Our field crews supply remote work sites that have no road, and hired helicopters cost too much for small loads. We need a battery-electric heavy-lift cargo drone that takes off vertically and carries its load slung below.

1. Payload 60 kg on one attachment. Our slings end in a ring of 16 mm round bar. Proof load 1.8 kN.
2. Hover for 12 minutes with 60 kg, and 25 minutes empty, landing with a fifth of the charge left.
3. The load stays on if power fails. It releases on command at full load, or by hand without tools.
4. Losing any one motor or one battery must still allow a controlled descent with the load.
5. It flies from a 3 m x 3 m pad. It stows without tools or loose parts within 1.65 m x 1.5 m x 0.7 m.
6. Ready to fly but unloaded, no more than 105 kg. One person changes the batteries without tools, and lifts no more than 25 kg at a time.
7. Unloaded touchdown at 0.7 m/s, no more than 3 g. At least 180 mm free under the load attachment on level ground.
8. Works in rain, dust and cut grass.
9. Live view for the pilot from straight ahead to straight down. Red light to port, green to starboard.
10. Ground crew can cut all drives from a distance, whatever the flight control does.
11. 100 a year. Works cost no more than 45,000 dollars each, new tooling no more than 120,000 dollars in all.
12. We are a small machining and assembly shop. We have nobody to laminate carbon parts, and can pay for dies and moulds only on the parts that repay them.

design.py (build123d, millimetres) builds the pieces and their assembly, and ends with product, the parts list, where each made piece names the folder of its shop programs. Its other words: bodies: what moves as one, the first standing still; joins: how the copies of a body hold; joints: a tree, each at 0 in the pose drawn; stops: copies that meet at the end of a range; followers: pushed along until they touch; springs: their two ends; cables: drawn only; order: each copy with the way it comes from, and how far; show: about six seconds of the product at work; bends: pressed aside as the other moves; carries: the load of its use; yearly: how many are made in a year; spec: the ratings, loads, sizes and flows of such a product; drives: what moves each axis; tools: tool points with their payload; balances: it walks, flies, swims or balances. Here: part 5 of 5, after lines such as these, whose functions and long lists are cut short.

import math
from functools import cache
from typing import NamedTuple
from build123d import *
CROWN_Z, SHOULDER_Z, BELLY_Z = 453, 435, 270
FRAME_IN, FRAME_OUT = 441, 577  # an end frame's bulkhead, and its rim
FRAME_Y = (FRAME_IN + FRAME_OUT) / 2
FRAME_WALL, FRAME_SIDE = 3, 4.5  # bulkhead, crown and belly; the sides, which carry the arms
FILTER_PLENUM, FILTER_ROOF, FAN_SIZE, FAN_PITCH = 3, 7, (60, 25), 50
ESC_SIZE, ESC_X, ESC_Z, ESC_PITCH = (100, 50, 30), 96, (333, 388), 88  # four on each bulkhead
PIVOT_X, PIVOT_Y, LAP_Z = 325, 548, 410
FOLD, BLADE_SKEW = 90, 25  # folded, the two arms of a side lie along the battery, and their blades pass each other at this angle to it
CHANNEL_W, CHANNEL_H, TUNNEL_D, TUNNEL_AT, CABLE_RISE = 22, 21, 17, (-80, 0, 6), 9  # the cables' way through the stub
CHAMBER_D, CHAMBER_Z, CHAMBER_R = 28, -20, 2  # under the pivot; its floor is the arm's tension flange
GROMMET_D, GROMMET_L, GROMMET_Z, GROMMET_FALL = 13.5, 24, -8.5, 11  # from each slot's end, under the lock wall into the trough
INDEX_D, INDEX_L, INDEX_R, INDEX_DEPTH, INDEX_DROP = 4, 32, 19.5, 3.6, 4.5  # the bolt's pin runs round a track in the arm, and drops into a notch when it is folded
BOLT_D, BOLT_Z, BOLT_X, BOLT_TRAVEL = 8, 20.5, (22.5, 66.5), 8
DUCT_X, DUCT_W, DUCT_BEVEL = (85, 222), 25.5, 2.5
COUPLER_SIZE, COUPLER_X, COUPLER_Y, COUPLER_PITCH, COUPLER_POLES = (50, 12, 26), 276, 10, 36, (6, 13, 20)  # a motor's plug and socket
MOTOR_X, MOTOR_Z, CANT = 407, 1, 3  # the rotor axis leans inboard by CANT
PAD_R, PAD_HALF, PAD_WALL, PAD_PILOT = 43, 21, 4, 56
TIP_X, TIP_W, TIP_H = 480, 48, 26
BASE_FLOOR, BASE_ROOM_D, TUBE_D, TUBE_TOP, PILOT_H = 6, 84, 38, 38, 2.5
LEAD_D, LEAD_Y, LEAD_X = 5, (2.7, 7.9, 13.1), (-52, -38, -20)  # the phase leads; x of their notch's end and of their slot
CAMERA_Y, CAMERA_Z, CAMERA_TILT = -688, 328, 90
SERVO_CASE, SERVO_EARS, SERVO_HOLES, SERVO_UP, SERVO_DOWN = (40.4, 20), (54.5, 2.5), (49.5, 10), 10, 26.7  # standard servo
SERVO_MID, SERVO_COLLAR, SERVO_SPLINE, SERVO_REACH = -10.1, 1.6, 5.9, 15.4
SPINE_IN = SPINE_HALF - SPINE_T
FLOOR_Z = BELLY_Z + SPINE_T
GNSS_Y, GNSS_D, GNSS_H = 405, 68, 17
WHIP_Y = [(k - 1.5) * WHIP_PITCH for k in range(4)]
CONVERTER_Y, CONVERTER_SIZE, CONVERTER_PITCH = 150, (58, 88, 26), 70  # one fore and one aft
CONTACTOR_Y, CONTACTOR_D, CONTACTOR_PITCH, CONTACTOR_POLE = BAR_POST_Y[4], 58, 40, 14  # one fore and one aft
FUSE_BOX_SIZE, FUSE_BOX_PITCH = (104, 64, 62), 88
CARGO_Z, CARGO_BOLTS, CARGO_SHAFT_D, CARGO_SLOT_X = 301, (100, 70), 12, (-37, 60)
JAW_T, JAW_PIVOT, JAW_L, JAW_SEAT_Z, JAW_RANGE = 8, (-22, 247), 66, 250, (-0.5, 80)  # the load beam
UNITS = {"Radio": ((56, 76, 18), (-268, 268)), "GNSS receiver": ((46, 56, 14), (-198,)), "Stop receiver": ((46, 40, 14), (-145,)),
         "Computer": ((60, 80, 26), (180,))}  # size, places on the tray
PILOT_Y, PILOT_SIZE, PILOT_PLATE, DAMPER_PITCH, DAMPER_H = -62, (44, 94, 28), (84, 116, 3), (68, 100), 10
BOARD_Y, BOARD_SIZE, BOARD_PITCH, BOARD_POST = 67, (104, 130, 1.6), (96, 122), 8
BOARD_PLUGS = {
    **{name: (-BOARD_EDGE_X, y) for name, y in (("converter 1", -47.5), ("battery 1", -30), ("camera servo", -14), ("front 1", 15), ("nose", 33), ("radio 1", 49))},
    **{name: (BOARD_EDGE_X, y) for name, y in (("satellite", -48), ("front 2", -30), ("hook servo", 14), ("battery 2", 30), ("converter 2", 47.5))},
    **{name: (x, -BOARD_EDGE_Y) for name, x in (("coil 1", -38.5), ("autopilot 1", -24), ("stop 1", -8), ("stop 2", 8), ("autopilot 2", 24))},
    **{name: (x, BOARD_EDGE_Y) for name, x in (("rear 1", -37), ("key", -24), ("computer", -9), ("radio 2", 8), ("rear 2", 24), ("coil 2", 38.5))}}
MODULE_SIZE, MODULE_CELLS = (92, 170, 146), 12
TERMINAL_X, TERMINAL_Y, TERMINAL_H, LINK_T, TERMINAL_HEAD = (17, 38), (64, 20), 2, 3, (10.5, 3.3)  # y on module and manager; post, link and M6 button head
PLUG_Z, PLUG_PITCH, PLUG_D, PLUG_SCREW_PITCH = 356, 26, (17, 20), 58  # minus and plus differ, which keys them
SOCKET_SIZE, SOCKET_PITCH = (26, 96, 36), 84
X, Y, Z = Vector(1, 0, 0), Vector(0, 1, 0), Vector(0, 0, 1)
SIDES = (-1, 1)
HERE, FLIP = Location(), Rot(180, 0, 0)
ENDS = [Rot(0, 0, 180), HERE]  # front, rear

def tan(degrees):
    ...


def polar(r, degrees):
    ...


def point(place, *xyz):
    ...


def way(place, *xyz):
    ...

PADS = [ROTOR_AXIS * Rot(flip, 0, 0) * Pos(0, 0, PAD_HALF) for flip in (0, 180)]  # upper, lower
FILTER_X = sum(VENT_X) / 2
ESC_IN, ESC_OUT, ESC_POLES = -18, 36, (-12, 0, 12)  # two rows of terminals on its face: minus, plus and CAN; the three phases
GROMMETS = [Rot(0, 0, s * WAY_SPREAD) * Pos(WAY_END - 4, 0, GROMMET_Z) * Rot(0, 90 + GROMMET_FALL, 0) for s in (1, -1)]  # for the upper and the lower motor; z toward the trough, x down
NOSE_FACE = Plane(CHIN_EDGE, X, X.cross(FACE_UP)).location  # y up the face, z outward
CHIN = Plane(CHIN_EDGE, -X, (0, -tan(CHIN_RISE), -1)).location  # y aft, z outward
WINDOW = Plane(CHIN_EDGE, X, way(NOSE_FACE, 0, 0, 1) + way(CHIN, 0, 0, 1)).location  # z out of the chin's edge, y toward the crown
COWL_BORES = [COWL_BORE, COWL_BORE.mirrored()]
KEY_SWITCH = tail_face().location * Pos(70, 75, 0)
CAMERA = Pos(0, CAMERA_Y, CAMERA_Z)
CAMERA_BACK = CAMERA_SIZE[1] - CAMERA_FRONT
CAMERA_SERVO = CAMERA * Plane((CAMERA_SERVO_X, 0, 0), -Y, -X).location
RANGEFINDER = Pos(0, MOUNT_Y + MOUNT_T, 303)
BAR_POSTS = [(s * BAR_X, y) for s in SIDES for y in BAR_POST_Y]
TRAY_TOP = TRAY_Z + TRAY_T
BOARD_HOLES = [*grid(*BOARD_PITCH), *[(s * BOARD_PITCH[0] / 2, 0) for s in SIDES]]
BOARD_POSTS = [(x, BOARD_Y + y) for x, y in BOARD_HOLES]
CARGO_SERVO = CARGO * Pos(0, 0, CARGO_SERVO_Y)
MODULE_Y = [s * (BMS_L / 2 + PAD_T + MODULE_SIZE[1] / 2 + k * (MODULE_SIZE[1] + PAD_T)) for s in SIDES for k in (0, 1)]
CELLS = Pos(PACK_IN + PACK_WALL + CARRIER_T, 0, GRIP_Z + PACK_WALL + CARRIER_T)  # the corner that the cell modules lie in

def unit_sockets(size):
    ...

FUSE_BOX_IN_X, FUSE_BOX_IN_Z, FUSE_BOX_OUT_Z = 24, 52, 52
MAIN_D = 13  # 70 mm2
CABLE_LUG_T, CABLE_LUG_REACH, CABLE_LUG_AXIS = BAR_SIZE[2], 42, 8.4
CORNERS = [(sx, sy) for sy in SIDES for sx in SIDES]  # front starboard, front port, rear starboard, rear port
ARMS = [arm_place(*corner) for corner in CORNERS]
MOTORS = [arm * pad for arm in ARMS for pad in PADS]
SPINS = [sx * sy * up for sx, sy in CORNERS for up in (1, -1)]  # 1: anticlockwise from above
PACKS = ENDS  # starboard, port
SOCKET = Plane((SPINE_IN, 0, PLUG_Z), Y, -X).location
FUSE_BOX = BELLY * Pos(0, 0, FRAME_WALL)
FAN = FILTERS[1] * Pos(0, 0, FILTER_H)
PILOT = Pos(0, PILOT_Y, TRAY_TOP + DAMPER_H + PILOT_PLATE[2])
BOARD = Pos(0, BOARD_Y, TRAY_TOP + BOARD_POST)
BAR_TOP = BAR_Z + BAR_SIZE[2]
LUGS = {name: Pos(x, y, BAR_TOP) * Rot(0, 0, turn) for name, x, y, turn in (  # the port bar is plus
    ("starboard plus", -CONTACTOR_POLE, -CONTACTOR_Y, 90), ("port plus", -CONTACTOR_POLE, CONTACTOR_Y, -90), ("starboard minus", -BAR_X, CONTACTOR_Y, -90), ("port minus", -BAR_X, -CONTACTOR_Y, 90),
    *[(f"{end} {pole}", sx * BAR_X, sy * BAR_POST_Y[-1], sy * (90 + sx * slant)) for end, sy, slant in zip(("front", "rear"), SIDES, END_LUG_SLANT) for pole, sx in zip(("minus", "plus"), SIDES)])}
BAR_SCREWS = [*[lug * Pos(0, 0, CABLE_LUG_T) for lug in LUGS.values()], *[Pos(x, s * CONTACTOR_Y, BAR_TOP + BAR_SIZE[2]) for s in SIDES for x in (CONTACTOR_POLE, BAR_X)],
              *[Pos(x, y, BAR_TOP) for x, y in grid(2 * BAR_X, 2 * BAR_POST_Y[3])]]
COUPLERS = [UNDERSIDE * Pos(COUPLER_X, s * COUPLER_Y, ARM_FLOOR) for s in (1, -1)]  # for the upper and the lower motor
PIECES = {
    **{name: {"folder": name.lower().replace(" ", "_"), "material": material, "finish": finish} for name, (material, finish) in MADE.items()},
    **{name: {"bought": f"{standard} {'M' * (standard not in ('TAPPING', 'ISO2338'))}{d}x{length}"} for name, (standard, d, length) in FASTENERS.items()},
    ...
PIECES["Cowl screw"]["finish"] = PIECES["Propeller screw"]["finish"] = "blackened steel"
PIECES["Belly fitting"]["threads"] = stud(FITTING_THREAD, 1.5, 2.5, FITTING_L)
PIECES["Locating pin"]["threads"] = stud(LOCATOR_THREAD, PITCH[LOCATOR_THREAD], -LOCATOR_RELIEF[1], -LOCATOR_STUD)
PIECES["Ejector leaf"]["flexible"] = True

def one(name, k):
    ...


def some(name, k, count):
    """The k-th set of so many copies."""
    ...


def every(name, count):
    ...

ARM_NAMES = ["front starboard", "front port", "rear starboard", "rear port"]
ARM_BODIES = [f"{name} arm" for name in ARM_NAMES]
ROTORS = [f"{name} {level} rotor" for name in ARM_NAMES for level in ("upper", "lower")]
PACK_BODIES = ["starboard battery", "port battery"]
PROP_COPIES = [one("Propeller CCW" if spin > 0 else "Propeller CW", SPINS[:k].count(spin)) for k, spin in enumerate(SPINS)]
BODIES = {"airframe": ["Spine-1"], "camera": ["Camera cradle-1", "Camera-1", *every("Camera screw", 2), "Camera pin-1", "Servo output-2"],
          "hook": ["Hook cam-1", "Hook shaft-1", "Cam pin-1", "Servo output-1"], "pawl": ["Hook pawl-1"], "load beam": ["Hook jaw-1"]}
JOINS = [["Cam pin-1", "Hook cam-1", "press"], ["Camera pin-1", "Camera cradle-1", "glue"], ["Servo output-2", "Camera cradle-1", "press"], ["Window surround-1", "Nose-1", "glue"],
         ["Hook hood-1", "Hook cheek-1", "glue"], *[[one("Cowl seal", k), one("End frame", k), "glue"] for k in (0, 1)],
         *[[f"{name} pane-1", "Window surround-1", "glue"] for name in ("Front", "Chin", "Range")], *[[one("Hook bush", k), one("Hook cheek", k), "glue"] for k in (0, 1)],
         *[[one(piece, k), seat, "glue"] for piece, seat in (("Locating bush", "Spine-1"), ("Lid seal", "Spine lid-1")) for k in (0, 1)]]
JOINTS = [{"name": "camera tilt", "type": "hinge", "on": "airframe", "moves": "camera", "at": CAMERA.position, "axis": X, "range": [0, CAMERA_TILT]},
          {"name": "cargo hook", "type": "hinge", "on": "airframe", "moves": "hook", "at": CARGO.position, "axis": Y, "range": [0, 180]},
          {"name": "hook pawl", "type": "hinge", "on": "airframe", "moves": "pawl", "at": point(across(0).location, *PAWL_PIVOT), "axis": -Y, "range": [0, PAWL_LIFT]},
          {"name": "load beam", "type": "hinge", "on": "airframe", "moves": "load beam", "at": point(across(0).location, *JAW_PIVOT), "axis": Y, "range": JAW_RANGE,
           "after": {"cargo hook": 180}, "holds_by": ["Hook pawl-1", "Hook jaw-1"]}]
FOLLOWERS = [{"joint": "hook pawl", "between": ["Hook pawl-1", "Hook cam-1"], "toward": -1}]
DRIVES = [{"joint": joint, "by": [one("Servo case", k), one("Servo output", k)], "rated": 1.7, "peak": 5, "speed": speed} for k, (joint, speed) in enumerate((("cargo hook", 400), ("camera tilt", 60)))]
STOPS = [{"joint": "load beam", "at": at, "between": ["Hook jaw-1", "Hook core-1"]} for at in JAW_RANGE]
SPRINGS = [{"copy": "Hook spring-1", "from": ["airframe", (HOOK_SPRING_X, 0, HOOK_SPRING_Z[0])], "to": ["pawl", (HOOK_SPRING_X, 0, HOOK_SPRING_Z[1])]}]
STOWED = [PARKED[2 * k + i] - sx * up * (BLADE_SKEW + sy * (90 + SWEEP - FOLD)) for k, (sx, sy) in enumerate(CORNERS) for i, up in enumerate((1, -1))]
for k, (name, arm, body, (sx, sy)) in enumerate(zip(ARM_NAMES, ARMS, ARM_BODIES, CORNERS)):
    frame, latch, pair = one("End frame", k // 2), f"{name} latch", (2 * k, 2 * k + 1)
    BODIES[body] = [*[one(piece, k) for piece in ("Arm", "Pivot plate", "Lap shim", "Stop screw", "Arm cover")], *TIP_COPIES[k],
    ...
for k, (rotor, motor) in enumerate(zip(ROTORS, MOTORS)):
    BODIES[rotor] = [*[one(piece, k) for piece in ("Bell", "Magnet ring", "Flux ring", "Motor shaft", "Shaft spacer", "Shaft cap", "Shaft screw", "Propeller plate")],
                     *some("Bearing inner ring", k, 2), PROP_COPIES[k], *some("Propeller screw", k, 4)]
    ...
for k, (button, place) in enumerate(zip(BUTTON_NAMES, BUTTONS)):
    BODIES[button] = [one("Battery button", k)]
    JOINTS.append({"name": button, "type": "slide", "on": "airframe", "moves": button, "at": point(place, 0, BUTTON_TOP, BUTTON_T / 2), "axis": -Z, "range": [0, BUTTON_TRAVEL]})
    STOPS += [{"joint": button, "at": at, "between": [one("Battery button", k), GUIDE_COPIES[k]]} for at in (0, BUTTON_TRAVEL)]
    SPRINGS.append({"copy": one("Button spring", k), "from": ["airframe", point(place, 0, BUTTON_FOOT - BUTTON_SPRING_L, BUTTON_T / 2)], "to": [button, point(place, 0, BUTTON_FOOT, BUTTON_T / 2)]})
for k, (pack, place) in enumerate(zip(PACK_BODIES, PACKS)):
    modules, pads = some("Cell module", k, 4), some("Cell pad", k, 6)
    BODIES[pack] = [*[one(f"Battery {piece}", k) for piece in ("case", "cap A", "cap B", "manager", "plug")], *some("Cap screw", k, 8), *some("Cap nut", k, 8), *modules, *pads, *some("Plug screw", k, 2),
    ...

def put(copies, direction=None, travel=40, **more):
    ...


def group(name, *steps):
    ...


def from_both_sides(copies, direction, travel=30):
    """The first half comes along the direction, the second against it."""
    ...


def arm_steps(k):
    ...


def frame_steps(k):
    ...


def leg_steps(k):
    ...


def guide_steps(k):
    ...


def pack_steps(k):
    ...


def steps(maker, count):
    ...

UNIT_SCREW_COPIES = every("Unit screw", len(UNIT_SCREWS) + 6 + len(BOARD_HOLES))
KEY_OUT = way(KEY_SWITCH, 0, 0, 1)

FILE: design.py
ORDER = [
    put("Spine-1"),
    *[group(f"cheek {k + 1}", put(one("Hook cheek", k)), put(one("Hook bush", k), -s * Y, 20)) for k, s in enumerate(SIDES)],
    group("hook", put("@cheek 2"), put(every("Hook bolt", 2), Y), put("Hook plate-2", -Y), put(every("Hook sleeve", 2), -Y), put(["Hook core-1", "Hook pawl-1"], -Y), put(["Hook spring-1", "Hook cam-1"], -Y),
          put("Hook plate-1", -Y), put("@cheek 1", -Y), put(every("Hook nut", 2), -Y, 20), put("Hook shaft-1", Y), put("Cam pin-1", X, 80)),
    put("@hook", Z, 240), put(every("Cargo bolt", 4), -Z), put(every("Cargo nut", 4), Z, 190), put("Hook hood-1", Z, 190),
    group("beam", put("Hook jaw-1"), put("Hook sleeve-3", Y, 15)), put("@beam", path=[-X * 6, -Z * 40]),
    put("Hook sleeve-4", -Z, 20), put(every("Beam bolt", 2), Y), put(some("Hook nut", 1, 2), -Y, 20),
    put("Servo spacer-1", path=[-Y * 20, Z * 170]), put(["Servo case-1", "Servo output-1"], path=[-Y * 25, Z * 170]), put(every("Hook servo screw", 4), path=[-Y * 40, Z * 170]),
    put([*every("Insulator", len(BAR_POSTS)), *every("Converter", 2), *every("Contactor", 2), *every("Bulkhead", 3), *every("Battery socket", 2)], Z, 190),
    put([*every("Post screw", len(BAR_POSTS)), *every("Floor screw", 8)], -Z, 20), *from_both_sides(every("Ejector leaf", 4), X), *from_both_sides(every("Locating bush", 2), X),
    *from_both_sides(every("Wall screw", 12), X), *from_both_sides(some("Wall screw", 3, 4), X),
    put(every("Busbar", 2), Y, 830), put([*every("Cable lug", len(LUGS)), *every("Contactor link", 2)], Z, 130), put(every("Bar screw", len(BAR_SCREWS)), Z, 140),
    *steps(frame_steps, 2), *from_both_sides(every("Spine screw", 12), X), put(some("Spine screw", 3, 4), -Z, 20),
    *steps(leg_steps, 4), put(every("Leg screw", 16), -Z, 25),
    group("avionics", put("Avionics tray-1"), put([*every("Radio", 2), "GNSS receiver-1", "Stop receiver-1", "Computer-1", *every("Damper", 4), *every("Board post", len(BOARD_POSTS))], Z),
          put("Autopilot plate-1", Z), put("Autopilot-1", Z), put(UNIT_SCREW_COPIES[:-len(BOARD_HOLES)], Z, 45)),
    put("@avionics", Z, 80), put(every("Tray screw", 6), Z, 80), put("Supply board-1", Z, 80), put(UNIT_SCREW_COPIES[-len(BOARD_HOLES):], Z, 80),
    group("lid", put("Spine lid-1"), put([*every("GNSS antenna", 2), *every("Whip antenna", 4)], Z), put([*every("GNSS nut", 2), *every("Whip nut", 4)], -Z),
          *from_both_sides(every("Lid seal", 2), Y)),
    put("@lid", Z), *from_both_sides(every("Lid screw", 12), X),
    *steps(guide_steps, 4), *steps(arm_steps, 4),
    group("cradle", put("Camera cradle-1"), put("Camera-1", -Y), put(every("Camera screw", 2), Y, 15)),
    group("camera unit", put("Camera mount-1"), put("@cradle", -Y, 80), put("Camera pin-1", -X, 20), put(["Servo case-2", "Servo output-2"], X, 30), put(every("Nose unit screw", 4), X, 35),
          put("Rangefinder-1", Y), put(some("Nose unit screw", 2, 2), Y, 45)),
    group("nose", put("Nose-1"), put("Window surround-1", path=[way(WINDOW, 0, 0, -5.5), Y * 220]), put("Front pane-1", way(NOSE_FACE, 0, 0, 1), 10),
          put(["Chin pane-1", "Range pane-1"], way(CHIN, 0, 0, 1), 10), put("@camera unit", Y, 190), put(every("Mount screw", 2), Y, 90)),
    group("tail", put("Tail-1"), put("Key switch-1", KEY_OUT), put("Key nut-1", -KEY_OUT, 90)),
    *from_both_sides(every("Cowl seal", 2), Y), put("@nose", -Y), put("@tail", Y), *[put(one("Cowl screw", 2 * k + i), -b.placed(end).along, 20) for k, end in enumerate(ENDS) for i, b in enumerate(COWL_BORES[::-1])],
    *steps(pack_steps, 2),
    *[put(copies, way(motor, 0, 0, 1), 45) for k, motor in enumerate(MOTORS) for copies in (PROP_COPIES[k], one("Propeller plate", k), some("Propeller screw", k, 4))]]


# ---- Electrics
# 88.8 V (100.8 full), 320 A in loaded hover and 760 A at the peak. Each of the two 24S 46 Ah packs has its own 500 A manager, plug, 70 mm2 leads and contactor, and alone carries the hover.
#   Each pack's plus is its wider pin: aft on the port side, forward on the starboard side. They meet on two 60 mm2 busbars; 70 mm2 from each end to that frame's fuse box.
#   The front fuse box is the rear one turned about, with its plus to starboard, so the front pair of leads crosses.
# Each motor: its own controller on the frame's bulkhead, fed from a 125 A fuse; three phase leads through the pivot to a keyed plug in the arm; speed is read from the back-EMF.
#   Feeds and phase leads are 8 mm2 fine-stranded PTFE aircraft wire, 5 mm across (65 A, 95 A peak). The six lie unlaced round the lamp's wire, 15 mm across, in a nylon way of 19 mm and more.
#   They are tied only where they enter the stub and behind the grommets, and roll freely over the 190 mm between as the arm folds.
# 12 V, two channels, each from its pack's fused 5 A outlet and its own 12.5 A converter. Either carries all that the flight needs: 12 A with both servos at their peak. Every outlet has a fuse, every plug a latch.
#   From both channels, each by a pair of diodes of its own: either contactor's coil with its half of the stop receiver, either fan, the computer, the satellite receiver (5 V), and the hook's regulator.
#   Channel 1 alone: 5 V for the autopilot and the rangefinder, radio 1, camera, the camera servo's regulator, tip lights. Channel 2 alone: 5 V for the autopilot's second input, radio 2.
#   The camera's 12 V and ground come in the rangefinder's cable, and branch off at its plug as a two-core lead.
#   Each servo has its own regulator, 7.4 V and 8 A, a 10 A plug and 1 mm2 leads: 5.5 A at its peak of 5 N m. The hook takes 1.2 A to release 60 kg, 3.6 A at its proof load.
# Data: two CAN buses to all eight controllers, terminated in both fuse boxes. Each has its own plugs and cables all the way: bus 1 runs to starboard in the spine, bus 2 to port.
#   A third goes to both managers (charge, cells, current, heat), satellite receiver, rangefinder and computer; it and the hook's signal pass through both of the autopilot's plugs.
#   A serial line from the autopilot to each radio. Video: camera to computer, and Ethernet from there to each radio.
# Air: in each end frame a fan draws through one filtered vent field, and the air leaves over the controllers by the other. The spine sheds its heat through lid and floor.
# Stop: each of the stop receiver's two latching relays holds one contactor's coil, by a plug and cable of its own, whatever the autopilot does.
#   Its hand transmitter arms the drives, or cuts all eight, from outside the rotors' reach.
# The key in the tail is the master switch: each pole closes one manager's enable loop, and with it out nothing is live. A manager that gives over 20 A stays on if its loop opens.
RED, MINUS, SIGNAL, PHASE = "red rubber", "black rubber", "grey rubber", "orange rubber"


def cable(d, finish, *legs):
    """Runs straight between its corners and rounds each with three diameters' radius. A leg is (body, place, corners)."""
    corners = [(body, point(place, *at)) for body, place, spots in legs for at in spots]
    runs = [b - a for (_, a), (_, b) in zip(corners, corners[1:])]
    need = [0, *[3.1 * d * tan(a.get_angle(b) / 2) + 0.3 for a, b in zip(runs, runs[1:])], 0]
    room = [min(1, (run.length - 0.4) / (need[i] + need[i + 1] or 1)) for i, run in enumerate(runs)]
    through = [[*corners[0], runs[0].normalized()]]
    for i, (body, at) in enumerate(corners[1:-1], 1):
        reach, before, after = need[i] * min(room[i - 1], room[i]), runs[i - 1].normalized(), runs[i].normalized()
        through += [[body, at - before * reach, before], [body, at + after * reach, after]]
    return {"d": d, "finish": finish, "through": [*through, [*corners[-1], runs[-1].normalized()]]}


def fixed(d, finish, *corners):
    return cable(d, finish, ("airframe", HERE, corners))


def through_pivot(side, high):
    """One strand of the round bundle that passes the stub and drops through the hollow pivot: in the stub, and in the arm."""
    tunnel = [(x, side, TUNNEL_AT[2] + (TUNNEL_AT[0] - x) * tan(CABLE_RISE) + high) for x in (-172, -97)]
    return [*tunnel, *[(x, side, 11.2 + high) for x in (-55, 0.9 * high - 3.2)]], [(2 + 0.63 * high, side * (1 if high else 1.3), CHAMBER_Z + 5.3 + 0.58 * high)]


ESC_FACE, BOX_SIDE, BOX_OUT = FRAME_IN + FRAME_WALL + ESC_SIZE[2] + 1.5, FUSE_BOX_SIZE[0] / 2 + 4, FUSE_BOX.position.Z + FUSE_BOX_OUT_Z


def arm_cables(k):
    arm, body, (sx, sy) = ARMS[k], ARM_BODIES[k], CORNERS[k]
    def in_frame(*corners):
        return "airframe", HERE, [(sx * x, sy * y, z) for x, y, z in corners]
    def into_arm(d, finish, start, strand, s, seat, lane, onward, rise=()):
        """seat: the strand's radius in its grommet, and its angle from the lowest point outward."""
        (stub, inside), (down, out) = through_pivot(*strand), polar(*seat)
        grommet = [tuple(point(GROMMETS[s < 0], down, s * out, along)) for along in (-3, GROMMET_L + 3)]
        return cable(d, finish, start, ("airframe", arm, stub), (body, arm, [*inside, (23, s * (4.6 + out), CHAMBER_Z + 5.5 - down), *grommet, *rise, *[(x, s * lane[0], lane[1]) for x in (97, DUCT_X[1] - 4)], *onward]))
    cables = []
    for coupler, pad, s in zip(COUPLERS, PADS, (1, -1)):
        low = s == sx * sy  # the lower controller's leads rise behind the upper one's
        strands = zip(((2.55 * s, -4.4), (5.1 * s, 0), (2.55 * s, 4.4)), (-30, 90, 210), (-8, -2.5, 3), COUPLER_POLES, LEAD_Y[::s], (-8, -4.5, -2.5)[::s])
        for i, (strand, angle, level, pole, y, back) in enumerate(strands):
            z, lane, x = ESC_Z[not low] + ESC_POLES[-1 - i], FRAME_Y + (2 if low else -17) + 5.5 * i, ESC_X + ESC_OUT
            start = in_frame((x, ESC_FACE, z), (x, lane, z), *[(x, lane, LAP_Z - 2 + strand[1])] * low)
            inlet, outlet = (lambda on, end=end: tuple(point(coupler, end * (COUPLER_SIZE[0] / 2 + on), 0, pole)) for end in SIDES)
            cables.append(into_arm(LEAD_D, PHASE, start, strand, s, (2.95, angle), (18.5, level), [inlet(7), inlet(0)]))
            turn, leave = LEAD_X[2] - 3, BASE_FLOOR + 2.8
            cables.append(cable(LEAD_D, PHASE, (body, arm, [outlet(0), outlet(36)]), (body, arm * pad, [(turn - 24, y, back - PAD_HALF), (turn, y, back - PAD_HALF), (turn, y, leave), (LEAD_X[0] + 3, y, leave)])))
        minus, plus, can = range(3)[::-sx * sy]  # rows from below: a frame's two sides carry their controllers opposite ways up
        for d, finish, i, bus in ((LEAD_D, MINUS, minus, 0), (LEAD_D, RED, plus, 0), (2.5, SIGNAL, can, -1), (2.5, SIGNAL, can, 1)):
            x, z, y = ESC_X + ESC_IN + 2 * bus, ESC_Z[not low] + ESC_POLES[i], FRAME_Y + (-15 if low else 7 * i - 4) + 1.5 * bus
            out = BOX_OUT + (6 * i - 4 if low else 0)
            cables.append(cable(d, finish, in_frame((BOX_SIDE, y, out), *[(x, y, out)] * (not low), (x, y, z), (x, ESC_FACE, z))))
    if sy < 0:
        start = in_frame((BOX_SIDE, FRAME_Y + 17, BOX_OUT + 6), (100, FRAME_Y + 17, BOX_OUT + 6), (112, FRAME_Y - 10, LAP_Z + 14))
        cables.append(into_arm(2.5, SIGNAL, start, (0, 0), 1, (4.2, 270), (18.3, 7.5), [(245, 19.5, 6), (320, 18.5, 4), (350, 13, 9), (MOTOR_X - 8, -2, 9), (TIP_X - 42, 0, 2), (TIP_X, 0, 2)], [(83, 10.5, 0)]))
    return cables


def pack_cables(k):
    """The links are laminated copper, 60 mm2, 5 thick in their sleeve."""
    top, (near, far), (inner, outer), (reach, manager), cables = MODULE_SIZE[2], MODULE_Y[2:], TERMINAL_X, TERMINAL_Y, []
    for s, finish in zip(SIDES, (MINUS, RED)):
        runs = ([(inner, near + reach + 7), (inner, far - reach - 7)], [(inner, near - reach - 7), (inner, manager + 7)], [(inner + 5, far + reach - 5), (outer, far + reach - 21), (outer, manager + 7)])
        cables += [cable(5, finish, (PACK_BODIES[k], PACKS[k] * CELLS, [(x, s * y, top + TERMINAL_H + LINK_T / 2) for x, y in run])) for run in runs]
        cables.append(cable(3, SIGNAL, (PACK_BODIES[k], PACKS[k] * CELLS, [(8, s * y, top + up) for y, up in ((far, 0), (far - 25, 9), (manager + 9, 9), (5, 0))])))  # balance and thermistor leads
    return cables


def into_lug(name, straight):
    return [tuple(point(LUGS[name], CABLE_LUG_REACH + beyond, 0, CABLE_LUG_AXIS)) for beyond in (straight, 0)]


def from_socket(k, pole, straight):
    """From the stud of a pack's minus (-1) or plus (1)."""
    return [tuple(point(PACKS[k] * SOCKET, pole * (SOCKET_SIZE[1] / 2 + 3 + beyond), 0, 17)) for beyond in (0, straight)]


def into_box(k, pole, straight):
    """To the stud of a fuse box's minus (-1) or plus (1)."""
    return [tuple(point(ENDS[k] * FUSE_BOX, pole * FUSE_BOX_IN_X, -FUSE_BOX_SIZE[1] / 2 - 3 - beyond, FUSE_BOX_IN_Z)) for beyond in (straight, 0)]


def plug(name, up=0):
    return tuple(point(BOARD, *BOARD_PLUGS[name], BOARD_SIZE[2] + up))


def from_board(d, name, *corners):
    return fixed(d, SIGNAL, plug(name), plug(name, 24), *corners)


def under_tray(d, name, y, *corners):
    """From a plug at the board's side, down past the tray's edge."""
    x = math.copysign(SPINE_IN - 7, BOARD_PLUGS[name][0])
    return from_board(d, name, (x, y, plug(name, 24)[2]), *corners)


def into(name, k, socket, high=424):
    """Down into a socket of a unit on the tray."""
    size, places = UNITS[name]
    x, y = unit_sockets(size)[socket]
    return (x, places[k] + y, high), (x, places[k] + y, TRAY_TOP + size[2] + 3)


def into_pilot(socket):
    at = (*unit_sockets(PILOT_SIZE)[socket], PILOT_SIZE[2] + 3)
    return tuple(point(PILOT, *at) + Z * 13), tuple(point(PILOT, *at))


def into_camera(side):
    """Video (-1) and supply (1) lie side by side through the mount and the cradle."""
    x = 2 * side
    return ("airframe", RANGEFINDER, [(x, 30, 42), (x, -8, 42)]), ("camera", CAMERA, [(x, CAMERA_BACK + 11, 0), (x, CAMERA_BACK, 0)])


BOX_FACE, BOX_Z = FRAME_Y - FUSE_BOX_SIZE[1] / 2, FUSE_BOX.position.Z + FUSE_BOX_IN_Z
CONVERTER_TOP, CONVERTER_END, SOCKET_TOP = FLOOR_Z + CONVERTER_SIZE[2] + 6, CONVERTER_SIZE[1] / 2 - 7, PLUG_Z + SOCKET_SIZE[2] / 2
LANE, LUG_LEVEL = SPINE_IN - 7, BAR_TOP + CABLE_LUG_AXIS
CABLES = [
    *[c for k in range(4) for c in arm_cables(k)], *pack_cables(0), *pack_cables(1),
    fixed(MAIN_D, RED, *from_socket(0, 1, 14), (-37, -112, PLUG_Z + 8), *into_lug("starboard plus", 20)), fixed(MAIN_D, MINUS, *from_socket(0, -1, 18), *into_lug("starboard minus", 30)),
    fixed(MAIN_D, RED, *from_socket(1, 1, 24), *into_lug("port plus", 24)),
    fixed(MAIN_D, MINUS, *from_socket(1, -1, 44), (0, -100, LUG_LEVEL + 2), *into_lug("port minus", 72)),
    fixed(MAIN_D, MINUS, *into_lug("front minus", 8)[::-1], (-2, -427, 352), *into_box(0, -1, 23)), fixed(MAIN_D, RED, *into_lug("front plus", 16)[::-1], (-10, -431, 318), *into_box(0, 1, 11)),
    fixed(MAIN_D, MINUS, *into_lug("rear minus", 12)[::-1], *into_box(1, -1, 13)), fixed(MAIN_D, RED, *into_lug("rear plus", 12)[::-1], *into_box(1, 1, 13)),
    *[fixed(3, finish, (s * (SPINE_IN - SOCKET_SIZE[0]), s * y, PLUG_Z - 8), (s * x, s * y, PLUG_Z - 8), (s * x, s * 85, 322), *[(s * x, s * (CONVERTER_Y - CONVERTER_END), CONVERTER_TOP + up) for up in (16, 0)])
      for s in SIDES for finish, y, x in ((RED, 31, 5), (MINUS, 36, 9.5))],
    *[under_tray(4.5, f"converter {k + 1}", y, (s * LANE, y, 374), (s * 24, s * 150, 372), (6, s * 165, 372), *[(6, s * (CONVERTER_Y + CONVERTER_END), CONVERTER_TOP + up) for up in (20, 0)])
      for k, (s, y) in enumerate(zip(SIDES, (-62, 88)))],
    *[under_tray(3, f"battery {k + 1}", y, (s * LANE, y, SOCKET_TOP)) for k, (s, y) in enumerate(zip(SIDES, (-25, 29)))],
    *[from_board(4 if sx == sy else 3, f"{end} {k + 1}", (sx * 55, BOARD_Y + sy * 90, 428), (sx * 55, sy * 335, 410), *[(sx * 8, sy * y, z) for y, z in (*over, (BOX_FACE, BOX_Z))])
      for end, sy, over in (("front", -1, ((395, 366), (445, 362), (462, BOX_Z))), ("rear", 1, ((395, 362), (455, BOX_Z)))) for k, sx in enumerate(SIDES)],
    *[cable(2.5, SIGNAL, ("airframe", end, [(BOX_SIDE, FRAME_Y + 20, BOX_OUT - 4), (FILTER_X - 27, FRAME_Y + 20, BOX_OUT - 4), tuple(point(FAN, -27, 18, FAN_SIZE[1] + 9)), tuple(point(FAN, -27, 18, FAN_SIZE[1]))])) for end in ENDS],
    *[fixed(4, SIGNAL, plug(f"autopilot {k + 1}"), plug(f"autopilot {k + 1}", 50)[:2] + (into_pilot(socket)[0][2],), *into_pilot(socket)) for k, socket in enumerate((1, 3))],
    *[from_board(3, f"stop {k + 1}", (s * 32, -12, 422), (s * 32, -112, 422), *into("Stop receiver", 0, 2 * k + 1)) for k, s in enumerate(SIDES)],
    from_board(3, "satellite", (38, -20, 424), (38, -150, 424), *into("GNSS receiver", 0, 3)),
    from_board(3, "radio 1", (-39, 5, 428), (-39, -210, 424), *into("Radio", 0, 1)),
    from_board(3, "radio 2", (40, 150, 428), (40, 210, 424), *into("Radio", 1, 2)),

    from_board(3, "computer", *into("Computer", 0, 2, 434)),
    fixed(4, SIGNAL, *into("Computer", 0, 3, 434)[::-1], *into("Radio", 1, 0, 430)),
    fixed(4, SIGNAL, *into("Computer", 0, 0, 434)[::-1], (-31, 100, 436), (-31, -200, 436), *into("Radio", 0, 3, 430)),
    under_tray(4, "hook servo", 55, (LANE, 55, 379.5), (32, 35, 379.5), (30, -50, 372), (30, -50, CARGO_Z), tuple(point(CARGO_SERVO, SERVO_MID + SERVO_CASE[0] / 2, 0, -21))),
    *[under_tray(3, f"coil {k + 1}", y, (s * LANE, y, 378), (s * 50, s * 200, 376), *[(10, s * (CONTACTOR_Y + 21), BAR_TOP + up) for up in (38, -3)]) for k, (s, y) in enumerate(zip(SIDES, (-100, 150)))],
    from_board(3, "key", (46, 140, 428), (46, 335, 415), (18, 400, 362), (18, 560, 356), tuple(point(KEY_SWITCH, 0, 0, -50)), tuple(point(KEY_SWITCH, 0, 0, -27))),
    from_board(4, "nose", (-48, 60, 434), (-48, -335, 418), (-26, -400, 366), (-26, -560, 350), (-8, -585, 320), tuple(point(RANGEFINDER, -8, 50, 4)), tuple(point(RANGEFINDER, -8, 36, 4))),
    from_board(4, "camera servo", (-43, 15, 434), (-43, -335, 418), (-20, -400, 366), (-20, -560, 350), (60, -625, 350), (60, -715, 354), (60, -715, CAMERA_Z), tuple(point(CAMERA_SERVO, SERVO_MID + SERVO_CASE[0] / 2, 0, -21))),
    cable(2.5, SIGNAL, ("airframe", HERE, [*into("Computer", 0, 1, 436)[::-1], (-52, 180, 438), (-52, -335, 422), (-31, -400, 366), (-31, -560, 350)]), *into_camera(-1)),
    cable(2.5, SIGNAL, ("airframe", RANGEFINDER, [(-3, 36, 4), (-3, 52, 4), (2, 52, 42)]), *into_camera(1)),
    fixed(2.5, MINUS, (0, -GNSS_Y, CROWN_Z - 14), (0, -GNSS_Y, 428), (-32, -320, 430), (-32, -245, 428), *into("GNSS receiver", 0, 0)),
    fixed(2.5, MINUS, (0, GNSS_Y, CROWN_Z - 14), (0, GNSS_Y, 428), (42, 330, 440), (42, -195, 440), *into("GNSS receiver", 0, 2, 430)),
    *[fixed(2.5, MINUS, (0, WHIP_Y[w], CROWN_Z - 11), (0, WHIP_Y[w], 430), *into("Radio", radio, socket, 426)) for w, radio, socket in ((0, 0, 0), (3, 1, 3))],
    fixed(2.5, MINUS, (0, WHIP_Y[1], CROWN_Z - 11), (0, WHIP_Y[1], 435), (-4, -130, 435), *into("Stop receiver", 0, 0, 432)),
    fixed(2.5, MINUS, (0, WHIP_Y[2], CROWN_Z - 11), (0, WHIP_Y[2], 430), (25, 50, 440), (25, -130, 440), *into("Stop receiver", 0, 2, 430))]


def spun(turns, stowed=0):
    """All rotors, each its own way."""
    return {rotor: spin * (1 - 2 * (k % 2)) * 360 * turns + stowed * STOWED[k] for k, (rotor, spin) in enumerate(zip(ROTORS, SPINS))}


product = {
    "name": "Heavy-lift cargo multirotor",
    "yearly": 100,
    "pieces": PIECES, "bodies": BODIES, "joins": JOINS, "joints": JOINTS, "stops": STOPS, "springs": SPRINGS, "followers": FOLLOWERS, "drives": DRIVES, "cables": CABLES, "order": ORDER,
    "balances": True,
    "bends": [[one("Ejector leaf", k), one("Battery case", k // 2)] for k in range(4)],
    "tools": [{"on": "Hook jaw-1", "at": [0, 0, JAW_SEAT_Z], "payload_kg": 60}],
    "carries": [{"on": ["Hook jaw-1"], "newtons": 600}],
    "spec": {"grams": 80000,
             "volts": 88.8, "loads": [{"on": "Hook jaw-1", "newtons": 1800, "way": [0, 0, -1], "at": [0, 0, JAW_SEAT_Z]}]},
    "show": [{"move": {**spun(3), "camera tilt": CAMERA_TILT}, "seconds": 1.5, "steady": True},
             {"move": {**spun(4), "cargo hook": 180}, "seconds": 0.5, "steady": True},
             {"move": {**spun(6), "load beam": JAW_RANGE[1]}, "seconds": 1, "steady": True},
             {"move": {**spun(7, 1), "camera tilt": 0, "cargo hook": 0, **{f"{name} latch": BOLT_TRAVEL for name in ARM_NAMES}}, "seconds": 0.9},
             {"move": {f"{name} fold": FOLD for name in ARM_NAMES[2:]}, "seconds": 1.1},
             {"move": {f"{name} fold": FOLD for name in ARM_NAMES[:2]}, "seconds": 1.1},
             {"move": {f"{name} latch": BOLT_TRAVEL - INDEX_DROP for name in ARM_NAMES}, "seconds": 0.3}]}
